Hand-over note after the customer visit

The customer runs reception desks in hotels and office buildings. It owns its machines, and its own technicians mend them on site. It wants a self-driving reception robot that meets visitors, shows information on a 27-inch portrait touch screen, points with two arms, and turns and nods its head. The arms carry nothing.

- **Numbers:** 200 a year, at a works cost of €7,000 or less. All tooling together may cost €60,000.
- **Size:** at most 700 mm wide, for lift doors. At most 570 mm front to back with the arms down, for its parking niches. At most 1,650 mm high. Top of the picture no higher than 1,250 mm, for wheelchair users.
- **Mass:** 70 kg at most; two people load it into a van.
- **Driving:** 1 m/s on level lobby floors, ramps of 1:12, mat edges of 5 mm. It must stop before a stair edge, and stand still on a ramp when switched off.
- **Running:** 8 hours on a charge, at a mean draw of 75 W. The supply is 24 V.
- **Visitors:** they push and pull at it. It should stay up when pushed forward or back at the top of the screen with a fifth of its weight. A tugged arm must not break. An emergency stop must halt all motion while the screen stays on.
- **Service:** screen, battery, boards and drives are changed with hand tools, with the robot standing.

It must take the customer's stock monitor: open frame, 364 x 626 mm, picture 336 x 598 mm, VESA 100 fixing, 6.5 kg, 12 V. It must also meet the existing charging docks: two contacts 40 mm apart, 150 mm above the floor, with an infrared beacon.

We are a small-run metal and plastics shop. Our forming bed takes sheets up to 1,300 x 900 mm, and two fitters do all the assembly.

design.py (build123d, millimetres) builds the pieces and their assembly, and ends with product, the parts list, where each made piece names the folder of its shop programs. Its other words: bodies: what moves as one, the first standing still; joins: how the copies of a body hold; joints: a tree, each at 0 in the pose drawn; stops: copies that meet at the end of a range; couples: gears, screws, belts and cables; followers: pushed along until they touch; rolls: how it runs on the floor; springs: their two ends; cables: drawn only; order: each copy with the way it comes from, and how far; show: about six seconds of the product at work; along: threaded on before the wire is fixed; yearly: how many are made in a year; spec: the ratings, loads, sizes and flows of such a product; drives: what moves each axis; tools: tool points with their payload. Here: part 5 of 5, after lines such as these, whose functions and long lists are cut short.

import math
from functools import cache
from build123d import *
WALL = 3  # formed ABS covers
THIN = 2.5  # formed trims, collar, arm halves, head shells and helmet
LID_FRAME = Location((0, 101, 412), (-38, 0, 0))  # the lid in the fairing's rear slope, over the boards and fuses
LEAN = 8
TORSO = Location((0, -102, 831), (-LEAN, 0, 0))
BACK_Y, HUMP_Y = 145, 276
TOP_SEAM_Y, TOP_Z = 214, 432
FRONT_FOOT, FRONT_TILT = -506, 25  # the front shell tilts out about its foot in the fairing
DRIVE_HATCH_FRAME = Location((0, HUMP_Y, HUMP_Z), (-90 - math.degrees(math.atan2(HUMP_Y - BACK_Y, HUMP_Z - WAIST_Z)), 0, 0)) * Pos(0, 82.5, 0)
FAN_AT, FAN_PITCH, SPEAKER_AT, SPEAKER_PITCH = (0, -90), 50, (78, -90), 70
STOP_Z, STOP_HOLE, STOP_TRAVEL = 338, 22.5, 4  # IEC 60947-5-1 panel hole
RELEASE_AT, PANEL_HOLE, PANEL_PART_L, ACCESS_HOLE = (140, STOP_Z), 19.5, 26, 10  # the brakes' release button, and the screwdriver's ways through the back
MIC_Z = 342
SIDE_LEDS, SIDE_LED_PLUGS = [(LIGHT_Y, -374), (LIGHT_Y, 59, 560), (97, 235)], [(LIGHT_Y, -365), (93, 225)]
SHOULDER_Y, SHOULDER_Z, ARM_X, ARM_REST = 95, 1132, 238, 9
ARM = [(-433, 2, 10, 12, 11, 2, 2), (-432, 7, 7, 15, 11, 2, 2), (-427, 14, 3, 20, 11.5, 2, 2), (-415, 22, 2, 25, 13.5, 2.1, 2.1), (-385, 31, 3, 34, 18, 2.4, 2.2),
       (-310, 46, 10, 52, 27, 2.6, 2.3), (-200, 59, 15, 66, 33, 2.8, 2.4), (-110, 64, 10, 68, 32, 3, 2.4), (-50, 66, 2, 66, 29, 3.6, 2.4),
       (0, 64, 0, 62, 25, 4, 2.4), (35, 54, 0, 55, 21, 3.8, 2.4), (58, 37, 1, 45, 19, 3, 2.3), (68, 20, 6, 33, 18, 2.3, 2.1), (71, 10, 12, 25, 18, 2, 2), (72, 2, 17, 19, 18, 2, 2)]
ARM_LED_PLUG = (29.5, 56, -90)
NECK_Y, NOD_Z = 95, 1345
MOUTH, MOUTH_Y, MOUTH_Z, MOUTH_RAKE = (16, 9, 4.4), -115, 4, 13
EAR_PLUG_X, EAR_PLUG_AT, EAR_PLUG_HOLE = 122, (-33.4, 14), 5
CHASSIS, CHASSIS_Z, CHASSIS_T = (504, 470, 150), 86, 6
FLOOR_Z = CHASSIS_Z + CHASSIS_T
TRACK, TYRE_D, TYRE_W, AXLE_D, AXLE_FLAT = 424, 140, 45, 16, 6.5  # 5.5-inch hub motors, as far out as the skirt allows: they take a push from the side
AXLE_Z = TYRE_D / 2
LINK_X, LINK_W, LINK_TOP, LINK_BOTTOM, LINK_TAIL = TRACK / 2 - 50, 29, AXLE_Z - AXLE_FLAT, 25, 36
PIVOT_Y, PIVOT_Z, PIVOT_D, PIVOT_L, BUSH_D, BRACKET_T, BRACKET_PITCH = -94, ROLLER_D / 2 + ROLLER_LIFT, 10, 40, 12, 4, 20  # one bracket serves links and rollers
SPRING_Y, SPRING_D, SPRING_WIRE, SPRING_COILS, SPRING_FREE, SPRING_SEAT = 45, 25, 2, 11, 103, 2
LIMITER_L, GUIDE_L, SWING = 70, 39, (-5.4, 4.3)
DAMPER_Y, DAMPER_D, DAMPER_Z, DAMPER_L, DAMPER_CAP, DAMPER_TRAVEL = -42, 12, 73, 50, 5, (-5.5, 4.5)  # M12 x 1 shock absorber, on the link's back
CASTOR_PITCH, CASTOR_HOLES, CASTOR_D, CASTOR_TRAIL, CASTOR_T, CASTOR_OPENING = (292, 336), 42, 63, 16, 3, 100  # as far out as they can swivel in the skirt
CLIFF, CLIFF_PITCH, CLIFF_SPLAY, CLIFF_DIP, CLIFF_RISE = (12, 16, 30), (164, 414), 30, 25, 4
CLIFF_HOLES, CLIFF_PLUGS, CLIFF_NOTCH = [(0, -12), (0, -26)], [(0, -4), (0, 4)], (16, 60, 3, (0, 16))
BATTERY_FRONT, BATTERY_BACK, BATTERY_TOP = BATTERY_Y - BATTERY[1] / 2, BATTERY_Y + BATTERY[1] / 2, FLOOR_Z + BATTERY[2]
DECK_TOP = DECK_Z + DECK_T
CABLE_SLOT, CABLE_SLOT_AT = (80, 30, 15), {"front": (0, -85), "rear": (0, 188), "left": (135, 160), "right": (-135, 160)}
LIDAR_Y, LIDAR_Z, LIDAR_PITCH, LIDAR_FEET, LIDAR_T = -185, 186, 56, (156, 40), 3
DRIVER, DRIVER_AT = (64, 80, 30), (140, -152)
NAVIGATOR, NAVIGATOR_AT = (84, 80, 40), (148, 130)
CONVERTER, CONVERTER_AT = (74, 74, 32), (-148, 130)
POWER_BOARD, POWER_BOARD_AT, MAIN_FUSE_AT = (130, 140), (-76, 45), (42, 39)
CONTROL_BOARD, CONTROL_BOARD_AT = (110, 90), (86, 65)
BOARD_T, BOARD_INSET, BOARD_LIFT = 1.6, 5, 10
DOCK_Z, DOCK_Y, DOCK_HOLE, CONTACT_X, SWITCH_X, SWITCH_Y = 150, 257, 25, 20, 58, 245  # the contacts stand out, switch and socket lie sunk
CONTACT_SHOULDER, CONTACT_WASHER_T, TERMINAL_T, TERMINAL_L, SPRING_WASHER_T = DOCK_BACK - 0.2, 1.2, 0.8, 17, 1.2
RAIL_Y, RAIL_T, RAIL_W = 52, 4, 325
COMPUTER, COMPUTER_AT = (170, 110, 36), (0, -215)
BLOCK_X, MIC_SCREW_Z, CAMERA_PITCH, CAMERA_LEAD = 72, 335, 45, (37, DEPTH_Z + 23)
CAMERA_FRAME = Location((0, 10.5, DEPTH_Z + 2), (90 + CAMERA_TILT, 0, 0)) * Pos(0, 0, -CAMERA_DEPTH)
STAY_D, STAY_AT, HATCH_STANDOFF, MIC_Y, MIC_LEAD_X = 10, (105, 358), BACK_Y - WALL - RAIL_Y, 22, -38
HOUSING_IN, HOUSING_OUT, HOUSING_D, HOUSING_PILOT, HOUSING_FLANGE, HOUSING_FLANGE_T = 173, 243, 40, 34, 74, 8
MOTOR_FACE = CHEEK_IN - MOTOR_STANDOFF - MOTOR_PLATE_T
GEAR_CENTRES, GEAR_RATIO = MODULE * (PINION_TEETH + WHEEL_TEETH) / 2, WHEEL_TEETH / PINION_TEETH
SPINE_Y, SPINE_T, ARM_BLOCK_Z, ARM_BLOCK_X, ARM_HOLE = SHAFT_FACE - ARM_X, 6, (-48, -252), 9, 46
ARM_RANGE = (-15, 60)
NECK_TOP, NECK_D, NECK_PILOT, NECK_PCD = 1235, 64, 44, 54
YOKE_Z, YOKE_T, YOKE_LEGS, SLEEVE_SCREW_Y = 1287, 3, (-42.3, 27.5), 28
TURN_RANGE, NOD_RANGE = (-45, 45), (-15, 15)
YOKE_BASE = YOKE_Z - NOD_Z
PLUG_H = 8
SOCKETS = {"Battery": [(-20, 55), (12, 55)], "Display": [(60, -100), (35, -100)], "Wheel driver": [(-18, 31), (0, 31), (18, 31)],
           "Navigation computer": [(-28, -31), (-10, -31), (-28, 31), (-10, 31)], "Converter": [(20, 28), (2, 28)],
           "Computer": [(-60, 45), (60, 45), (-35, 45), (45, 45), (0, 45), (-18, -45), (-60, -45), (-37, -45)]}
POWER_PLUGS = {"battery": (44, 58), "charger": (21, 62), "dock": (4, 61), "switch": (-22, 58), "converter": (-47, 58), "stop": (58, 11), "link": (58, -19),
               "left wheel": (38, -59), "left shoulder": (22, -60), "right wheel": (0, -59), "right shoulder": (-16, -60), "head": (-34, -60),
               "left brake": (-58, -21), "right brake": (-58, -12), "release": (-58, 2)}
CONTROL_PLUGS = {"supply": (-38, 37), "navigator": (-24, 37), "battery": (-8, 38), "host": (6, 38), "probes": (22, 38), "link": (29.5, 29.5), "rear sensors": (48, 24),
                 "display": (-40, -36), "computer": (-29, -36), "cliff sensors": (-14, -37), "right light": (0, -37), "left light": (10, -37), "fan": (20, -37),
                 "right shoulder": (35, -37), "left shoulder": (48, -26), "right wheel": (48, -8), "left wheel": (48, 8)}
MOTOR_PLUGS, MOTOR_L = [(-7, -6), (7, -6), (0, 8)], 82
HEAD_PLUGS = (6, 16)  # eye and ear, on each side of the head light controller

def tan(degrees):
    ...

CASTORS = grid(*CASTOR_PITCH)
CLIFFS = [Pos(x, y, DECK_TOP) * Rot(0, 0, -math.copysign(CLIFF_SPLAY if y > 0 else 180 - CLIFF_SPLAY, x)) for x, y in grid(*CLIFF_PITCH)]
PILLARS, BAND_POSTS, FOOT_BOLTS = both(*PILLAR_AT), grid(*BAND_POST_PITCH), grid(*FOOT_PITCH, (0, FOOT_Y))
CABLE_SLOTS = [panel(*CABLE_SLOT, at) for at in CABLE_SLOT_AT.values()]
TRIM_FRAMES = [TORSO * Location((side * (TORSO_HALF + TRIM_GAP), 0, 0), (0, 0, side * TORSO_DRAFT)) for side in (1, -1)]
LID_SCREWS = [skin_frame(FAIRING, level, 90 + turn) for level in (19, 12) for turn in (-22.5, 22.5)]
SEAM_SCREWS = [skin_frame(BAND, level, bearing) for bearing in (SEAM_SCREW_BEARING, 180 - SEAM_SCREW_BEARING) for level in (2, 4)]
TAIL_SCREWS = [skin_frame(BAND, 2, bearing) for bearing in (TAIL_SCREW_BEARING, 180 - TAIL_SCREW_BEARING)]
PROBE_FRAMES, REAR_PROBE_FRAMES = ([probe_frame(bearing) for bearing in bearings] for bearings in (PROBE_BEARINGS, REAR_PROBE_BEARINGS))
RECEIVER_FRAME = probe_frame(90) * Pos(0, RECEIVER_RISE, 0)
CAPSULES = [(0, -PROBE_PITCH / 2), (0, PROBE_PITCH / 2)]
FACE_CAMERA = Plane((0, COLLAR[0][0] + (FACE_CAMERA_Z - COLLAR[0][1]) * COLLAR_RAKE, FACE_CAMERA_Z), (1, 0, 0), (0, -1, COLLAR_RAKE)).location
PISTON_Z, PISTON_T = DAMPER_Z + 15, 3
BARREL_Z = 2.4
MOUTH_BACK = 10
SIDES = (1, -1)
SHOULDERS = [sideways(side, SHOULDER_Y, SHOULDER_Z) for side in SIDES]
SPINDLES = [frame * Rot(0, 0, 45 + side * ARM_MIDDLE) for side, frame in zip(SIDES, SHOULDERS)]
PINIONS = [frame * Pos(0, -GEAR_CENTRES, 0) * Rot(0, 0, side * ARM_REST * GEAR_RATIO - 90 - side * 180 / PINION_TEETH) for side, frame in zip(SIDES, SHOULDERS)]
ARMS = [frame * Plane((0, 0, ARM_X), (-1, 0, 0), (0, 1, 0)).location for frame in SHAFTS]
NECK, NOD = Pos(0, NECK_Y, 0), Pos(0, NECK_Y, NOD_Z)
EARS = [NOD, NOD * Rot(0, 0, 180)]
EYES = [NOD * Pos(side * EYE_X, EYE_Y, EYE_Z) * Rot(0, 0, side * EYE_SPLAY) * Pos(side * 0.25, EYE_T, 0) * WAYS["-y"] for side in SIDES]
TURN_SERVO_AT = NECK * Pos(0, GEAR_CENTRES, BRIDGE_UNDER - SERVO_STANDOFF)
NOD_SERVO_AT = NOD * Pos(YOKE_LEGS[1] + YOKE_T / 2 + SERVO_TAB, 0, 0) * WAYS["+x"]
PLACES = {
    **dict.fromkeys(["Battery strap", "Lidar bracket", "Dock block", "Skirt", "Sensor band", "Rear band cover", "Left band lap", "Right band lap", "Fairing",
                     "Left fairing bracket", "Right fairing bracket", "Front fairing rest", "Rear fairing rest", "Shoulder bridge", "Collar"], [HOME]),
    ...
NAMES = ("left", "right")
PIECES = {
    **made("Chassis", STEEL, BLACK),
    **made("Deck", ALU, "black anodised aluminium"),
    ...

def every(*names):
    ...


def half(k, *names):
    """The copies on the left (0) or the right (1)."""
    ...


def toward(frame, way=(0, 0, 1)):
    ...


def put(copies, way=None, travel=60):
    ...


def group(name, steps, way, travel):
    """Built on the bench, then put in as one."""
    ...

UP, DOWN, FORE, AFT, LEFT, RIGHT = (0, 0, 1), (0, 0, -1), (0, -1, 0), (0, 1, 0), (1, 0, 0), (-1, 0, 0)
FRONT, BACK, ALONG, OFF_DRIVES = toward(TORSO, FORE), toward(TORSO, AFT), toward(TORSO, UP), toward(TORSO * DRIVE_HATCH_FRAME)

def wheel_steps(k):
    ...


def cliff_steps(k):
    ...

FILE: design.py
def ledge_steps(k):
    name = ("Upper lid ledge", "Lower lid ledge")[k]
    inserts = [put(copy, toward(frame), 30) for copy, frame in zip(half(k, "Lid insert"), LID_SCREWS[2 * k:])]
    return group(f"{name.lower()} set", [put(every(name)), *inserts], toward(LID_FRAME, DOWN), 60)


def lap_steps(k):
    inserts = [put(copy, toward(frame), 30) for copy, frame in zip(half(k, "Seam insert"), SEAM_SCREWS[2 * k:])]
    return group(f"{NAMES[k]} lap set", [put(f"{NAMES[k].title()} band lap-1"), *inserts], (RIGHT, LEFT)[k], 60)


def shoulder_steps(k):
    out, inward = (LEFT, RIGHT)[k], (RIGHT, LEFT)[k]
    bearings, linings = [list(pair) for pair in zip(half(k, "Shoulder bearing inner"), half(k, "Shoulder bearing outer"))], half(k, "Friction lining")
    stack = [*half(k, "Shoulder shim", "Stop plate"), linings[0], *half(k, "Shoulder wheel"), linings[1], *half(k, "Clutch plate", "Disc spring", "Clutch nut", "Encoder magnet")]
    return [*group(f"{NAMES[k]} shoulder bearing set", [
                put(half(k, "Shoulder housing")), put(half(k, "Pinion bush"), out, 90), put(bearings[0], inward), put(half(k, "Shoulder spacer"), out), put(bearings[1], out),
                put(half(k, "Shoulder shaft"), out, 100)], out, 60),
            put(half(k, "Motor standoff"), inward, 50), put(half(k, "Shoulder buffer"), inward, 50), *(put(copy, inward, 45) for copy in stack),
            put(half(k, "Magnet set screw"), toward(SPINDLES[k], FORE), 100),
            *group(f"{NAMES[k]} shoulder motor set", [
                put(half(k, "Motor plate")), put(half(k, "Shoulder grommet"), inward),
                put(half(k, "Shoulder gearmotor", "Gearmotor shaft"), inward), put(half(k, "Motor screw"), out), put(half(k, "Shoulder encoder"), out),
                put(half(k, "Encoder screw"), out), put(half(k, "Shoulder pinion"), out), put(half(k, "Pinion set screw"), toward(PINIONS[k], LEFT), 30)], inward, 40),
            put(half(k, "Motor plate screw"), inward, 30)]  # tightened once the journal has lined the motor up


def trim_steps(k):
    """The trim goes on along the shoulder's axis, and swings back about it until its block meets the equipment plate."""
    out, inward = (LEFT, RIGHT)[k], (RIGHT, LEFT)[k]
    block = group(f"{NAMES[k]} trim block set", [put(half(k, "Trim block")), put(half(k, "Trim insert"), BACK)], inward, 60)
    light = group(f"{NAMES[k]} side light", [put(half(k, "Side diffuser")), put(half(k, "Side LED strip", "Side LED plug"), inward)], toward(TRIM_FRAMES[k], out), 60)
    bench, fitting = group(f"{NAMES[k]} trim set", [put(f"{NAMES[k].title()} trim-1"), *block, *light], out, 150)
    return [put(half(k, "Boss standoff"), out), bench, {**fitting, "turn": {"at": [0, SHOULDER_Y, SHOULDER_Z], "axis": RIGHT, "angle": 0.7}},
            put(half(k, "Boss washer"), out), put(half(k, "Boss screw"), out, 100), put(half(k, "Trim screw"), BACK, 120)]


def arm_steps(k):
    out, inward = (LEFT, RIGHT)[k], (RIGHT, LEFT)[k]
    layers = (["Upper arm block", "Lower arm block"], ["Arm spine"], ["Arm block screw", "Spine grommet"], ["Arm outer shell"])
    light = group(f"{NAMES[k]} arm light", [put(half(k, "Arm light ring")), put(half(k, "Arm LED strip"), inward)], out, 80)
    return [*group(f"{NAMES[k]} arm set", [put(half(k, "Arm inner shell")), *(put(half(k, *names), out, 80) for names in layers), *light], out, 60),
            put(half(k, "Spine screw"), out), put(half(k, "Arm inlay"), out)]


FAIRING_BLOCKS = ("Left fairing bracket", "Right fairing bracket", "Front fairing rest", "Rear fairing rest")
PROBE_STEPS = [put(copy, toward(frame, DOWN), 30) for copy, frame in zip(every("Ultrasonic probe"), PLACES["Ultrasonic probe"])]
# A cover's blocks, laps and ledges are bonded in a jig, which holds the cover by its trimmed rim and them by their screw holes or soles.
ORDER = [
    put("Chassis-1"), *wheel_steps(0), *wheel_steps(1),
    *(put([f"Castor {part}-{k}" for part in ("plate", "fork", "wheel")], DOWN, 100) for k in (1, 2, 3, 4)), put(every("Castor screw"), DOWN, 100),
    put(every("Pillar"), UP), put(every("Pillar screw")[:len(PILLARS)], DOWN, 110), put(every("Skirt standoff"), DOWN, 110), put(every("Band post"), UP, 150),
    *group("strap set", [put("Battery strap-1"), put(["Battery pad-1", *every("Battery guide")], DOWN, 130)], UP, 150), put(every("Strap screw"), UP, 150),
    *group("battery stop set", [put("Battery stop-1"), put("Battery pad-2", AFT)], UP, 150), put(half(0, "Gate screw"), UP, 150),
    put(every("Wheel driver", "Navigation computer", "Converter"), UP, 150), put(every("Unit screw")[:-2], UP, 150),
    *group("lidar set", [put("Lidar bracket-1"), put("Lidar scanner-1", UP), put(every("Lidar screw"), DOWN, 110)], UP, 150), put(every("Lidar foot screw"), UP, 150),
    put("Slot liner-1", UP), put(every("Band screw"), UP),
    *group("deck set", [
        put("Deck-1"),
        *group("frame", [put("Frame foot-1"), put(every("Frame post"), UP), put(half(0, "Post sleeve"), LEFT), put(half(1, "Post sleeve"), RIGHT),
                         put(every("Equipment plate", "Upper rail"), FRONT, 160), put(every("Frame brace"), BACK), put(every("Brace pad"), DOWN)], UP, 60),
        put(every("Rail grommet", "Cable clamp"), BACK),  # once the frame is welded and coated
        put(every("Foot bolt"), DOWN), put(every("Foot nut"), UP, 40), put(every("Slot grommet")[:-1], DOWN), put(every("Slot grommet")[-1], UP, 40),
        put(every("Board standoff"), UP), put(every("Power board", "Control board"), UP), put(every("Board screw"), UP),
        *(step for k in range(len(CLIFFS)) for step in cliff_steps(k)), put(every("Cliff screw"), UP)], UP, 60),
    put(every("Pillar screw")[len(PILLARS):] + every("Brace screw"), UP),
    put("Battery-1", AFT, 330), *group("gate set", [put("Battery gate-1"), put("Battery pad-3", FORE)], AFT, 100), put(half(1, "Gate screw"), UP, 40),
    *group("dock set", [
        put("Dock block-1"), *(put(copy, toward(frame), 30) for copy, frame in zip(every("Dock insert"), TAIL_SCREWS)),
        put(every("Charging contact", "Main switch", "Charger socket"), AFT), put(every("Panel nut")[:2], FORE),
        *(put(every(name), FORE) for name in ("Contact washer", "Ring terminal", "Contact spring washer", "Contact nut"))], AFT, 80),
    put(every("Dock screw"), AFT),
    *group("fairing set", [put("Fairing-1"), put(every(*FAIRING_BLOCKS), DOWN, 100), *ledge_steps(0), *ledge_steps(1)], ALONG, 1050),
    put(every("Fairing washer"), UP, 250), put(every("Fairing screw"), UP, 250),
    *group("camera set", [put("Camera bracket-1"), put("Depth camera-1", toward(TORSO * CAMERA_FRAME)), put(every("Camera screw"), toward(TORSO * CAMERA_FRAME, DOWN), 40)], FRONT, 100),
    put(every("Camera bracket screw"), FRONT),
    put("Computer-1", BACK), put(every("Unit screw")[-2:], BACK), put(every("Hatch standoff"), BACK),
    *group("bridge set", [
        put("Shoulder bridge-1"),
        *group("neck bearing set", [
            # Each bearing is pressed by its tight ring, the lower into the housing and the upper onto the shaft; then the two slide together.
            put("Neck housing-1"), put(half(0, "Neck bearing inner", "Neck bearing outer"), DOWN),
            *group("neck shaft set", [put("Neck shaft-1"), put(half(1, "Neck bearing inner", "Neck bearing outer"), DOWN, 100), put("Neck bearing spacer-1", DOWN, 100)], UP, 100)], UP, 60),
        put(every("Neck screw"), DOWN), put("Neck spacer-1", DOWN), put("Neck wheel-1", DOWN), put("Neck pin-1", FORE),
        put(every("Neck buffer"), DOWN), put(every("Neck stop screw"), DOWN), put(every("Servo standoff"), DOWN),
        *group("turn servo set", [put(every("Turn servo", "Turn servo output")), put("Neck pinion-1", UP), put("Pinion washer-1", UP), put("Pinion screw-1", UP)], DOWN, 60),
        put(every("Servo screw")[:4], DOWN), *shoulder_steps(0), *shoulder_steps(1)], BACK, 120),
    put(every("Bridge shim"), ALONG, 140), put(every("Saddle"), UP), put(every("Saddle screw"), UP),
    put(half(0, "Bridge bolt"), LEFT), put(half(1, "Bridge bolt"), RIGHT), put(half(0, "Bridge nut"), RIGHT, 30), put(half(1, "Bridge nut"), LEFT, 30),
    put(every("Back stay"), BACK, 200), put(every("Stay screw"), FRONT),
    *group("collar set", [put("Collar-1"), put("Face camera-1", toward(FACE_CAMERA, DOWN), 20)], UP, 110),
    put(every("Collar washer"), UP), put(every("Collar screw"), UP),
    *group("yoke set", [put("Neck sleeve-1"), put("Yoke-1", UP), put(every("Sleeve screw"), UP, 110)], UP, 60), put(every("Yoke screw"), UP, 110),
    put(every("Nod servo", "Nod servo horn"), LEFT), put(every("Servo screw")[4:], LEFT),
    *group("cradle set", [put("Head cradle-1"), put("Nod bush-1", LEFT, 20), put("Nod lining-1", LEFT, 20), put("Head light controller-1", DOWN, 80)], UP, 70),
    put(every("Horn screw"), LEFT), put("Nod spring-1", RIGHT), put("Nod pivot-1", RIGHT), put("Nod buffer-1", RIGHT), put("Nod stop screw-1", RIGHT),
    put(every("Nod pivot nut", "Nod stop nut"), LEFT, 15),
    put("Head deck-1", UP), put(every("Head deck screw", "Helmet standoff"), UP),
    *group("face set", [
        put("Face shell-1"), put("Visor-1", AFT, 130), *(put(f"Eye ring-{k + 1}", toward(eye), 30) for k, eye in enumerate(EYES)),
        *(put(f"Eye display-{k + 1}", toward(eye, DOWN), 40) for k, eye in enumerate(EYES)), put("Mouth light-1", AFT, 130),
        put(["Left shell block-1", "Right shell block-1"], AFT)], FORE, 150),
    *group("rear head set", [put("Rear head shell-1"), put(["Left shell block-2", "Right shell block-2"], FORE)], AFT, 150), put(every("Shell screw"), UP, 90),
    *group("left ear", [put("Ear ring-1"), put("Ear LED strip-1", RIGHT), put("Ear cap-1", LEFT)], LEFT, 60),
    *group("right ear", [put("Ear ring-2"), put("Ear LED strip-2", LEFT), put("Ear cap-2", RIGHT)], RIGHT, 60),
    *group("helmet set", [put("Helmet-1"), put("Helmet block-1", DOWN, 130)], UP, 130), put(every("Helmet screw"), UP), put("Crown-1", UP),
    {"group": "back set", "steps": [
        put("Back shell-1"), put(every("Stop button body", "Stop button"), BACK), put("Brake release button-1", BACK), put(["Stop button nut-1", "Panel nut-3"], FRONT),
        *(step for k, side in enumerate(NAMES) for step in group(
            f"{side} hatch ledge set", [put(half(k, "Hatch ledge")), put(half(k, "Hatch insert"), OFF_DRIVES, 30)], toward(TORSO * DRIVE_HATCH_FRAME, DOWN), 100))]},
    {"put": ["@back set"], "turn": {"at": list((TORSO * Pos(0, TOP_SEAM_Y - 20, FRONT_FOOT)).position), "axis": RIGHT, "angle": 0.65},
     "path": [toward(TORSO, (0, 0.5, 45)), toward(TORSO, (0, 48, 95)), toward(TORSO, (0, 280, 120))]},
    put(every("Cover screw")[:2], BACK),
    *trim_steps(0), *trim_steps(1), *arm_steps(0), *arm_steps(1),
    # What goes on last comes off first in service, with the robot standing: the front shell with the screen in it, the hatches for drives and computer,
    # the band for the base, the lid for boards, fuses and plugs.
    {"group": "front set", "steps": [
        put("Front shell-1"), put(every("Camera block", "Microphone block", "Bezel rail", "Shell tongue"), BACK, 220), put(every("Insert", "Microphone bar"), BACK, 220),
        put("Depth window-1", FRONT), *group("screen set", [put("Display-1"), put("Screen gasket-1", FRONT)], BACK, 230),
        *(put(half(k, name), out, 30) for name in ("Bezel washer", "Bezel screw") for k, out in enumerate((LEFT, RIGHT)))]},
    {**put("@front set", toward(TORSO * Rot(FRONT_TILT, 0, 0)), 60), "turn": {"at": list((TORSO * Pos(0, 0, FRONT_FOOT + 18)).position), "axis": LEFT, "angle": FRONT_TILT}},
    put(every("Display screw", "Front screw"), BACK, 240),
    put("Drive hatch-1", OFF_DRIVES), put(every("Drive hatch screw"), OFF_DRIVES),
    *group("hatch set", [put("Hatch-1"), put(every("Fan", "Loudspeaker"), FRONT), put(every("Fitting screw"), BACK)], BACK, 80), put(every("Cover screw")[2:], BACK),
    *group("band set", [put("Sensor band-1"), *PROBE_STEPS[:len(PROBE_FRAMES)], *lap_steps(0), *lap_steps(1)], FORE, 420),
    *group("rear cover set", [put("Rear band cover-1"), *PROBE_STEPS[len(PROBE_FRAMES):], put("Dock receiver-1", toward(RECEIVER_FRAME, DOWN), 30)], AFT, 160),
    *(put(f"{name}-{k}", toward(frame), 20) for name in ("Seam washer", "Seam screw") for k, frame in enumerate(SEAM_SCREWS + TAIL_SCREWS, 1)),
    put("Board lid-1", toward(LID_FRAME), 40),
    *(put(f"{name}-{k}", toward(frame), 20) for name in ("Lid washer", "Lid screw") for k, frame in enumerate(LID_SCREWS, 1)),
    put("Skirt-1", DOWN, 110), put(every("Skirt screw"), DOWN),
]

BODIES = {
    "base": [],
    **{f"{side} link": half(k, "Swing link", "Link bush", "Axle clamp", "Clamp screw", "Hub stator", "Spring guide", "Droop limiter") for k, side in enumerate(NAMES)},
    **{f"{side} wheel": half(k, "Hub wheel") for k, side in enumerate(NAMES)},
    **{f"castor fork {k}": [f"Castor fork-{k}"] for k in (1, 2, 3, 4)},
    **{f"castor wheel {k}": [f"Castor wheel-{k}"] for k in (1, 2, 3, 4)},
    **{f"roller {k}": [f"Anti-tip roller-{k}"] for k in (1, 2, 3, 4)},
    **{f"{side} plunger": half(k, "Damper plunger") for k, side in enumerate(NAMES)},
    # The wheel and its linings turn with the arm; over 4.5 N m they slip on the clutch plates
    **{f"{side} arm": half(k, "Shoulder shaft", "Shoulder bearing inner", "Shoulder spacer", "Shoulder shim", "Stop plate", "Friction lining", "Shoulder wheel", "Clutch plate",
                           "Disc spring", "Clutch nut", "Encoder magnet", "Magnet set screw", "Arm spine", "Spine grommet", "Spine screw", "Arm block screw", "Upper arm block", "Lower arm block",
                           "Arm inner shell", "Arm outer shell", "Arm light ring", "Arm LED strip", "Arm inlay") for k, side in enumerate(NAMES)},
    **{f"{side} pinion": half(k, "Gearmotor shaft", "Shoulder pinion", "Pinion set screw") for k, side in enumerate(NAMES)},
    "neck": every("Neck shaft", "Neck bearing inner", "Neck bearing spacer", "Neck spacer", "Neck wheel", "Neck pin", "Neck sleeve", "Sleeve screw", "Yoke", "Yoke screw", "Nod servo",
                  "Nod pivot", "Nod spring", "Nod pivot nut", "Nod buffer", "Nod stop screw", "Nod stop nut") + every("Servo screw")[4:],
    "neck pinion": every("Turn servo output", "Neck pinion", "Pinion washer", "Pinion screw"),
    "head": every("Head cradle", "Nod servo horn", "Horn screw", "Nod bush", "Nod lining", "Head light controller", "Head deck", "Head deck screw", "Face shell", "Rear head shell",
                  "Left shell block", "Right shell block", "Shell screw", "Visor", "Eye ring", "Eye display", "Mouth light", "Ear LED strip", "Ear ring", "Ear cap", "Helmet standoff",
                  "Helmet", "Helmet block", "Helmet screw", "Crown"),
    "stop button": every("Stop button"),
}


def joined(how, *pairs):
    """Each copy of the first piece with the copy of the second that it sits on."""
    return [[copy, every(b)[k * len(PLACES[b]) // len(PLACES[a])], how] for a, b in pairs for k, copy in enumerate(every(a))]


JOINS = [
    *joined("weld", ("Frame post", "Frame foot"), ("Frame post", "Equipment plate"), ("Frame post", "Upper rail"), ("Post sleeve", "Frame post")),  # MIG, in a jig; the sleeves are dressed flush
    *joined("weld", ("Frame brace", "Frame post"), ("Frame brace", "Brace pad")),
    *joined("solder", ("Side LED plug", "Side LED strip")),
    # ABS to ABS: methacrylate; linings: epoxy; lights, panes, inlays, pads, clamps and small sensors are taped
    *joined("glue", ("Dock receiver", "Rear band cover"), ("Left band lap", "Sensor band"), ("Right band lap", "Sensor band"),
            *((block, "Fairing") for block in FAIRING_BLOCKS), ("Upper lid ledge", "Fairing"), ("Lower lid ledge", "Fairing"), ("Cable clamp", "Equipment plate"),
            ("Battery guide", "Battery strap"), ("Camera block", "Front shell"), ("Microphone block", "Front shell"), ("Depth window", "Camera block"), ("Microphone bar", "Microphone block"),
            ("Bezel rail", "Front shell"), ("Shell tongue", "Front shell"), ("Mouth light", "Visor"),
            ("Screen gasket", "Display"), ("Hatch ledge", "Back shell"), ("Side LED strip", "Side diffuser"), ("Face camera", "Collar"), ("Friction lining", "Shoulder wheel"),
            ("Upper arm block", "Arm inner shell"), ("Lower arm block", "Arm inner shell"), ("Arm outer shell", "Arm inner shell"), ("Arm light ring", "Arm outer shell"),
            ("Arm inlay", "Arm light ring"), ("Arm LED strip", "Arm light ring"), ("Visor", "Face shell"), ("Eye ring", "Visor"), ("Eye display", "Eye ring"),
            ("Ear LED strip", "Ear ring"), ("Ear cap", "Ear ring"), ("Helmet block", "Helmet"), ("Crown", "Helmet"), ("Head light controller", "Head cradle"), ("Nod lining", "Head cradle")),
    *([probe, "Sensor band-1" if k < len(PROBE_FRAMES) else "Rear band cover-1", "glue"] for k, probe in enumerate(every("Ultrasonic probe"))),
    *([foam, holder, "glue"] for foam, holder in zip(every("Battery pad"), every("Battery strap", "Battery stop", "Battery gate"))),
    *([ring, shell, "glue"] for ring, shell in zip(every("Ear ring"), every("Face shell", "Rear head shell"))),
    *([f"{name}-{k + 1}", f"{side.title()} trim-1", "glue"] for k, side in enumerate(NAMES) for name in ("Trim block", "Side diffuser")),
    *([f"{side.title()} shell block-{k + 1}", shell, "glue"] for k, shell in enumerate(("Face shell-1", "Rear head shell-1")) for side in NAMES),
    # Bushes, pin and grommets are drawn at their fitted sizes, and the knurled inserts are melted in
    *joined("press", ("Link bush", "Swing link"), ("Nod bush", "Head cradle"), ("Shoulder bearing outer", "Shoulder housing"), ("Neck pin", "Neck shaft"), ("Neck pin", "Neck wheel"),
            ("Shoulder grommet", "Motor plate"), ("Spine grommet", "Arm spine"), ("Hatch insert", "Hatch ledge"), ("Trim insert", "Trim block"),
            ("Dock insert", "Dock block"), ("Pinion bush", "Shoulder housing")),
    ["Neck bearing outer-1", "Neck housing-1", "press"], ["Neck bearing inner-2", "Neck shaft-1", "press"],
    *([grommet, plate, "press"] for grommet, plate in zip(every("Rail grommet", "Slot grommet"), ("Upper rail-1", "Equipment plate-1", *["Deck-1"] * len(CABLE_SLOTS), "Frame foot-1"))),
    *([insert, f"{side.title()} band lap-1", "press"] for k, side in enumerate(NAMES) for insert in half(k, "Seam insert")),
    *([insert, ledge, "press"] for k, ledge in enumerate(("Upper lid ledge-1", "Lower lid ledge-1")) for insert in half(k, "Lid insert")),
    *([insert, block, "press"] for k, block in enumerate(("Camera block-1", "Microphone block-1")) for insert in half(k, "Insert")),
]


def hinge(name, fixed, moves, at, axis, **words):
    return {"name": name, "type": "hinge", "on": fixed, "moves": moves, "at": list(at), "axis": list(axis), **words}


# The driven ranges are the controller's; the hard stops of arms and head lie 1 to 8 degrees beyond them.
JOINTS = [
    *(joint for side, name in zip(SIDES, NAMES) for joint in (
        hinge(f"{name} suspension", "base", f"{name} link", (side * LINK_X, PIVOT_Y, PIVOT_Z), LEFT, range=SWING),
        hinge(f"{name} wheel", f"{name} link", f"{name} wheel", (side * TRACK / 2, 0, AXLE_Z), LEFT),
        {"name": f"{name} damper", "type": "slide", "on": "base", "moves": f"{name} plunger", "at": [side * LINK_X, DAMPER_Y, PISTON_Z], "axis": UP, "range": DAMPER_TRAVEL},
        hinge(f"{name} shoulder", "base", f"{name} arm", (side * (HOUSING_IN + HOUSING_OUT) / 2, SHOULDER_Y, SHOULDER_Z), RIGHT, range=ARM_RANGE),
        hinge(f"{name} shoulder pinion", "base", f"{name} pinion", (side * MOTOR_FACE, SHOULDER_Y, SHOULDER_Z - GEAR_CENTRES), RIGHT))),
    *(joint for k, (x, y) in enumerate(CASTORS, 1) for joint in (
        hinge(f"castor swivel {k}", "base", f"castor fork {k}", (x, y, CHASSIS_Z - 10), UP),
        hinge(f"castor wheel {k}", f"castor fork {k}", f"castor wheel {k}", (x, y + CASTOR_TRAIL, CASTOR_D / 2), LEFT))),
    *(hinge(f"roller {k}", "base", f"roller {k}", place.position, LEFT) for k, place in enumerate(PLACES["Anti-tip roller"], 1)),
    hinge("head turn", "base", "neck", (0, NECK_Y, NECK_TOP), UP, range=TURN_RANGE),
    hinge("head turn pinion", "base", "neck pinion", TURN_SERVO_AT.position, UP),
    hinge("head nod", "neck", "head", NOD.position, LEFT, range=NOD_RANGE),
    {"name": "stop button", "type": "slide", "on": "base", "moves": "stop button", "at": list(PLACES["Stop button"][0].position), "axis": FRONT, "range": [0, STOP_TRAVEL],
     "holds_by": ["Stop button body-1", "Stop button-1"]},
]

BEND = 3.5  # a cable's bending radius, in diameters
BOARD_TOP = DECK_TOP + BOARD_LIFT + BOARD_T


def cable(d, *route):
    """Straight runs and bends through corners. A name among the corners is the body that carries those after it."""
    carrier, corners = "base", []
    for item in route:
        if isinstance(item, str):
            carrier = item
        else:
            corners.append((carrier, Vector(item)))
    ways = [(b - a).normalized() for (_, a), (_, b) in zip(corners, corners[1:])]
    through = [(*corners[0], ways[0])]
    for (carrier, p), a, b in zip(corners[1:], ways, ways[1:]):
        run = BEND * d * tan(a.get_angle(b) / 2)
        through += [(carrier, p - a * run, a), (carrier, p + b * run, b)]
    through.append((*corners[-1], ways[-1]))
    return {"d": d, "finish": "black rubber", "through": [[carrier, list(p), list(way)] for carrier, p, way in through]}


def seen_from(frame, *points):
    return [(frame * Pos(*p)).position for p in points]


def rise(at, start, end):
    return [(*at, start), (*at, end)]


def from_power(plug, level, pole=0):
    return rise([a + b + c for a, b, c in zip(POWER_BOARD_AT, POWER_PLUGS[plug], (pole, 0))], BOARD_TOP + 1, level)


def from_control(plug, level):
    return rise([a + b for a, b in zip(CONTROL_BOARD_AT, CONTROL_PLUGS[plug])], BOARD_TOP + 1, level)


def into(name, socket, over, copy=0):
    """Down into a unit's plug, from so far over it."""
    top = {"Wheel driver": DRIVER, "Navigation computer": NAVIGATOR, "Converter": CONVERTER, "Computer": COMPUTER}[name][2] + PLUG_H
    return seen_from(PLACES[name][copy], *rise(SOCKETS[name][socket], top + over, top))


def down_slot(start, slot, x, y, level):
    """From a board across the deck, and down one of its slots."""
    return start + rise((CABLE_SLOT_AT[slot][0] + x, CABLE_SLOT_AT[slot][1] + y), start[1][2], level)


def down_to(start, name, socket):
    """From a board across the deck, and through a side slot straight into a unit's plug."""
    return start + into(name, socket, start[1][2] - into(name, socket, 0)[0].Z)


def loop_to_dock(start, far, x):
    """From under the rear slot out to one side, up and back, into the switch or the socket at x."""
    _, y, z = start[-1]
    return start + rise((far, y), z, DOCK_Z) + [(x, y, DOCK_Z), (x, SWITCH_Y - PANEL_PART_L, DOCK_Z)]


def out_of(place, at, start, run):
    """From a plug's end, straight out along the z of its place."""
    return seen_from(place, *rise(at, start, start + run))


def up_torso(start, x, y, z=None):
    """From a board across the deck, and up a lane of the torso."""
    foot = (start[1][2] - TORSO.position.Z + y * math.sin(math.radians(LEAN))) / math.cos(math.radians(LEAN))
    return start + seen_from(TORSO, (x, y, foot), *[(x, y, z)] * (z is not None))


def side_cables(k):
    s, side, shoulder = SIDES[k], NAMES[k], SHOULDERS[k]
    feed, bus, encoder = (out_of(PLACES["Shoulder gearmotor"][k], (s * x, y), -MOTOR_L - 5, -17)[::-1] for x, y in MOTOR_PLUGS)
    lower, upper = (out_of(place, (0, 0), PLUG_H, 95) for place in PLACES["Side LED plug"][2 * k:2 * k + 2])
    speaker, (eye, ear), (x, y, z) = s * SPEAKER_AT[0], HEAD_PLUGS, ARM_LED_PLUG
    axle, riser = (s * (LINK_X - LINK_W / 2 - off) for off in (3, 23))
    return [
        cable(7, *down_slot(from_power(f"{side} wheel", 290), "front", s * 12, -8, 174), *into("Wheel driver", 1 - s, 44, k)),
        cable(3, *down_slot(from_control(f"{side} wheel", (372, 366)[k]), "front", s * 28, -6, 192), *into("Wheel driver", 1, 64, k)),
        cable(5, f"{side} link", (axle, 2, AXLE_Z), (riser, 2, AXLE_Z), "base", (riser, 2, 155), *into("Wheel driver", 1 + s, 27, k)),
        cable(3, *down_slot(from_power(f"{side} brake", (312, 318)[k]), "front", s * 29 - 4, 6, 142), (s * 66, -102, 142), (s * 100, -102, 142), (riser, -3, 142),
              f"{side} link", (riser, -3, AXLE_Z), (axle, -3, AXLE_Z)),
        cable(4, *up_torso(from_power(f"{side} shoulder", (300, 284)[k]), s * 110, 57, 60), *seen_from(TORSO, (s * 31, 146, 230)), *feed),
        cable(3, *up_torso(from_control(f"{side} shoulder", (284, 348)[k]), s * 118, 57, 60), *seen_from(TORSO, (s * 34, 162, 230)), *bus),
        cable(2, *seen_from(shoulder, (0, 17, MOTOR_FACE + 5.5), (0, 30, MOTOR_FACE + 5.5), (0, 30, 120), (0, 0, 90), (0, 0, 31)), *encoder),
        cable(3, *up_torso(from_control(f"{side} light", (292, 324)[k]), s * 100, *SIDE_LED_PLUGS[0]), lower[0]),
        cable(2.5, *upper, *seen_from(TORSO, (s * 110, 100, 325)), *seen_from(shoulder, (0, 0, 110)),
              f"{side} arm", *seen_from(ARMS[k], (0, SPINE_Y + SPINE_T + 11, 0), (x, y, z + 20), (x, y, z))),
        # The loop lets the hatch come off before it is unplugged.
        cable(3, *seen_from(TORSO, (speaker, 135, SPEAKER_AT[1] - 41 - PLUG_H), (speaker, 135, -240), (s * 60, 118, -240)), *into("Computer", k, 22)),
        cable(2.5, "head", *seen_from(NOD, (s * eye, -12 - PLUG_H, 53), (s * eye, -55, 53)), *seen_from(EYES[k], (0, 0, -25), (0, 0, -3 - PLUG_H))),
        cable(2.5, "head", *seen_from(NOD, (s * ear, -12 - PLUG_H, 53), (s * ear, -40, 53), (s * 70, -40, 40)), *seen_from(EARS[k], (100, *EAR_PLUG_AT), (EAR_PLUG_X, *EAR_PLUG_AT)))]

def probe_lead(frame, at):
    return out_of(frame, at, -WALL - 15, -11)


def cliff_lead(k, plug, run=14):
    """Out of a cliff sensor's upper (0) or lower (1) plug."""
    return out_of(PLACES["Cliff sensor"][k], CLIFF_PLUGS[plug], -CLIFF[2] - PLUG_H, -run)


# Rails
#   24 V, 30 A    battery > main fuse on the power board > main switch at the rear, in 4 mm2 cores; charger socket and dock contacts feed it with up to 8 A through ideal diodes and a 10 A fuse
#   24 V motors   for each side a 15 A fuse, a 16 A relay and a soft-start transistor in series, and a clamp diode > wheel driver (peak 11 A, 1.5 mm2) and shoulder motor (3 A fuse);
#                 the right side also feeds turn servo, nod servo and head lights (3 A fuse, 0.5 mm2)
#   24 V brakes   the relay coils' feed (1 A fuse) > two transistors in series > the spring brakes in the hub motors, 6 W each, which hold whenever they are not fed;
#                 while the release button on the back is held it feeds them from ahead of the main switch (1 A fuse), so that a robot that is off can be pushed
#   12 V, 12 A    converter > control board > fuses: display 4 A, computer 3 A, navigation computer 2 A, side lights, arm lights and fan 1 A
#   5 V, 2 A      control board > one resettable fuse for the drivers' logic and the shoulder encoders, one for probes, cliff sensors and dock receiver; 3.3 V for its own logic
# Plugs: no power plug fits a socket of another voltage or use
#   battery XT60, main switch Mini-Fit Sr, charger VH 4, dock XT30 male, wheels XT30 female, shoulders VH 2, head Micro-Fit 4, brakes PH 2,
#   converter in Mini-Fit Jr 2 and out Mini-Fit Jr 4, 12 V units Micro-Fit 2
# Stop and interlock
#   one contact of the stop button drops the relays, the other shuts the transistors, each through its own diode: either cuts all six drives and lets the brakes close;
#   the controller reads both relays' outputs, and finds a welded one
#   a plug in the charger socket breaks the feed of relays and brakes; the controller also reads the volts at socket and dock
# Drives and inputs
#   hub motors, their Hall sensors and encoders > wheel drivers, which slow them electrically in an ordinary stop > drive bus (RS485)
#   shoulder encoders > the drivers in the gearmotors > drive bus
#   turn servo > nod servo > head light controller (eyes, ears, mouth); front probes; rear probes and dock receiver; cliff sensors; the battery's monitor > body bus (RS485)
#   side and arm lights, fan, relay coils, the brakes' second transistor > low-side switches of the control board
#   lidar > navigation computer (USB); cameras, microphones, loudspeakers, video and touch > computer; Ethernet between the computers
CABLES = [
    *(cable(4.5, *down_slot(from_power("battery", 292, 3.6 * s), "rear", x + 4 * s, 0, FLOOR_Z + z), (x + 4 * s, BATTERY_BACK + PLUG_H, FLOOR_Z + z))
      for x, z in SOCKETS["Battery"][:1] for s in SIDES),
    *(cable(3, *down_slot(from_control("battery", 318), "rear", x, -5, FLOOR_Z + z), (x, BATTERY_BACK + PLUG_H, FLOOR_Z + z)) for x, z in SOCKETS["Battery"][1:]),
    # The dock block's leads have loops, 250 and more below the deck: for a change of battery the block is laid on the fairing with its leads on.
    *(cable(4.5, *loop_to_dock(down_slot(from_power("switch", 297 + 4 * s, 5 * s), "rear", 4 * s - 28, 6 + 3 * s, 110), -96, -SWITCH_X - 4 * s)) for s in SIDES),
    cable(6, *loop_to_dock(down_slot(from_power("charger", 324), "rear", 23, 2, 106), 101, SWITCH_X)),
    *(cable(2.5, *down_slot(from_power("dock", 310 + 2 * s, 2.5 * s), "rear", s * 5, 5, 110), *rise((s * 10, 211), 110, 165), *rise((s * 32, 214), 165, 124),
            *seen_from(terminal, (0, -TERMINAL_L - 9, BARREL_Z), (0, -TERMINAL_L, BARREL_Z))) for s, terminal in zip(SIDES, PLACES["Ring terminal"])),
    cable(6, *down_to(from_power("converter", 290), "Converter", 1)),
    cable(6, *down_to(from_control("supply", 333), "Converter", 0)),
    cable(4, *down_to(from_control("navigator", 292), "Navigation computer", 2)),
    cable(3, *down_to(from_control("host", 284), "Navigation computer", 3)),
    cable(5, *from_power("link", 316), *from_control("link", 316)[::-1]),
    cable(4, (0, LIDAR_Y + 35 + PLUG_H, LIDAR_Z + 9), (0, -120, LIDAR_Z + 9), (0, -85, 202), (0, -40, 202), (106, 15, 202), *into("Navigation computer", 0, 57)),
    cable(3, *down_slot(from_control("probes", 360), "front", 32, 4, 160), (60, -103, 160), (100, -103, 160), (180, -100, 175), *probe_lead(PROBE_FRAMES[5], CAPSULES[1])[::-1]),
    *(cable(2.5, *probe_lead(a, CAPSULES[0]), *probe_lead(b, CAPSULES[1])[::-1]) for a, b in zip(PROBE_FRAMES[1:], PROBE_FRAMES)),
    # The loop lets the rear cover come off before it is unplugged.
    cable(3, *down_slot(from_control("rear sensors", 304), "rear", 33, 0, 188), *rise((55, 175), 188, 110), *rise((85, 175), 110, 175), (92, 203, 175),
          *probe_lead(REAR_PROBE_FRAMES[0], CAPSULES[0])[::-1]),
    *(cable(2.5, *probe_lead(frame, CAPSULES[1]), *probe_lead(RECEIVER_FRAME, (-7 * s, 0))[::-1]) for s, frame in zip(SIDES, REAR_PROBE_FRAMES)),
    cable(2.5, *from_control("cliff sensors", 270), *cliff_lead(1, 0)[::-1]),
    cable(2.5, *cliff_lead(0, 0), (-50, -55, 270), (10, -30, 270), (10, 125, 270), *cliff_lead(3, 0)[::-1]),
    *(cable(2.5, *cliff_lead(k, 1), *cliff_lead(k + 1, 1)[::-1]) for k in (0, 2)),
    cable(4, *into("Navigation computer", 1, 57)[::-1], (125, 5, 202), *rise((18, CABLE_SLOT_AT["front"][1] + 6), 202, 380), *into("Computer", 5, 17)),
    cable(4, *up_torso(from_control("computer", 284), 60, 104), *into("Computer", 6, 16)),
    cable(4, *up_torso(from_control("display", 308), 94, 78, -140), *seen_from(TORSO, (60, 78, -100), (60, RAIL_Y + PLUG_H, -100))),
    cable(5, *seen_from(TORSO, (35, RAIL_Y + PLUG_H, -100), (35, 115, -100)), *into("Computer", 2, 19)),
    cable(3, *out_of(TORSO * CAMERA_FRAME, (CAMERA_LEAD[0], 0), -PLUG_H, -80), *into("Computer", 7, 14)),
    cable(3, *seen_from(TORSO, *((MIC_LEAD_X, y, z) for y, z in ((MIC_Y + 4 + PLUG_H, MIC_Z), (70, MIC_Z), (70, -20), (110, -70)))), *into("Computer", 3, 14)),
    cable(3, *out_of(FACE_CAMERA, (0, 0), -THIN - 8 - PLUG_H, -14), *seen_from(TORSO, (0, 80, -20), (0, 110, -70)), *into("Computer", 4, 14)),
    cable(3, *up_torso(from_control("fan", 336), -16, 100, -370), *seen_from(TORSO, (-16, 137, -320), (-16, 137, FAN_AT[1] - 30 - PLUG_H))),
    cable(4, *up_torso(from_power("stop", 304), -94, 57, 60), *seen_from(TORSO, (0, 210, 260), (0, 210, STOP_Z), (0, HUMP_Y - 38 - PLUG_H, STOP_Z))),
    cable(3, *up_torso(from_power("release", 342), 102, 57, 40), *seen_from(TORSO, (112, 150, 150), *((RELEASE_AT[0], y, z) for y, z in ((228, 270), (228, STOP_Z), (HUMP_Y - PANEL_PART_L, STOP_Z))))),
    cable(5, *up_torso(from_power("head", 294), -102, 56.5, 40), *seen_from(TORSO, (20, 170, 200)), *out_of(TURN_SERVO_AT, (20, 0), -30 - PLUG_H, -35)[::-1]),
    cable(4, *out_of(TURN_SERVO_AT, (0, 0), -30 - PLUG_H, -16), *seen_from(TURN_SERVO_AT, (0, -GEAR_CENTRES, -46 - PLUG_H)),
          "neck", *seen_from(NOD, (-2, 0, YOKE_BASE + YOKE_T), (-21, 0, -42)), *out_of(NOD_SERVO_AT, (20, 0), -30 - PLUG_H, -14.5)[::-1]),
    cable(3, "neck", *out_of(NOD_SERVO_AT, (0, 0), -30 - PLUG_H, -16), "head", *seen_from(NOD, (-22, 34, 8), (-14, 0, 30), (-14, 0, 41))),
    cable(2.5, "head", *seen_from(NOD, (14, 0, 41), (14, 0, 31), (14, -50, 31), (0, -76, MOUTH_Z)), *seen_from(PLACES["Mouth light"][0], (0, MOUTH_BACK + PLUG_H, 0))),
    *side_cables(0), *side_cables(1),
]

product = {
    "name": "Lobby reception service robot",
    "yearly": 200,
    "pieces": PIECES,
    "bodies": BODIES,
    "joins": JOINS,
    "joints": JOINTS,
    "stops": [*({"joint": f"{side} suspension", "at": at, "between": [f"{name}-{k + 1}", "Chassis-1"]}
                for k, side in enumerate(NAMES) for at, name in zip(SWING, ("Droop limiter", "Spring guide"))),
              *({"joint": f"{side} damper", "at": at, "between": half(k, "Damper plunger", "Damper body")} for k, side in enumerate(NAMES) for at in DAMPER_TRAVEL),
              *({"joint": "stop button", "at": at, "between": ["Stop button-1", "Stop button body-1"]} for at in (0, STOP_TRAVEL))],
    "couples": [*({"follows": f"{side} shoulder pinion", "drive": f"{side} shoulder", "ratio": -GEAR_RATIO, "between": half(k, "Shoulder pinion", "Shoulder wheel")} for k, side in enumerate(NAMES)),
                {"follows": "head turn pinion", "drive": "head turn", "ratio": -GEAR_RATIO, "between": ["Neck pinion-1", "Neck wheel-1"]}],
    "followers": [{"joint": f"{side} damper", "between": half(k, "Damper plunger", "Swing link"), "toward": -1} for k, side in enumerate(NAMES)],
    "springs": [{"copy": f"Wheel spring-{k + 1}", "from": [f"{name} link", [side * LINK_X, SPRING_Y, LINK_TAIL + SPRING_SEAT]], "to": ["base", [side * LINK_X, SPRING_Y, CHASSIS_Z]]}
                for k, (side, name) in enumerate(zip(SIDES, NAMES))],
    "rolls": {"along": FORE, "wheels": [*([f"{side} wheel", f"Hub wheel-{k + 1}"] for k, side in enumerate(NAMES)), *([f"castor wheel {k}", f"Castor wheel-{k}"] for k in (1, 2, 3, 4))]},
    "drives": [*({"joint": f"{side} wheel", "by": half(k, "Hub stator", "Hub wheel"), "rated": 3, "peak": 8, "speed": 820, "brake": True} for k, side in enumerate(NAMES)),  # 1 m/s
               # 51:1 and 2:1; the clutch slips just over the rated torque
               *({"joint": f"{side} shoulder", "by": half(k, "Shoulder gearmotor", "Gearmotor shaft"), "rated": 4, "peak": 4.5, "speed": 45} for k, side in enumerate(NAMES)),
               {"joint": "head turn", "by": every("Turn servo", "Turn servo output"), "rated": 1.4, "peak": 3, "speed": 60},
               {"joint": "head nod", "by": every("Nod servo", "Nod servo horn"), "rated": 2, "peak": 4, "speed": 40}],
    "tools": [{"on": f"Arm outer shell-{k + 1}", "at": list((arm * Pos(0, ARM[0][4], ARM[0][0])).position), "payload_kg": 0} for k, arm in enumerate(ARMS)],  # the arms only gesture
    "cables": CABLES,
    "order": ORDER,
    "show": [{"move": {"roll": 400}, "seconds": 1.5},
             {"move": {"head nod": 15, "left shoulder": 25, "right shoulder": 25}, "seconds": 0.8},
             {"light": True, "seconds": 0.3},
             {"move": {"head nod": -8, "head turn": 40, "left shoulder": 60, "right shoulder": -10}, "seconds": 1},
             {"move": {"head turn": -40, "left shoulder": -10, "right shoulder": 60}, "seconds": 1.6},
             {"move": {"roll": 0, "head nod": 0, "head turn": 0, "left shoulder": 0, "right shoulder": 0}, "seconds": 1.5}],
    "spec": {"size": [610, None, 1500], "grams": 55000, "volts": 24, "watts": 75, "run_hours": 8, "mates": [["Equipment plate-1", "VESA 100"]]},
}
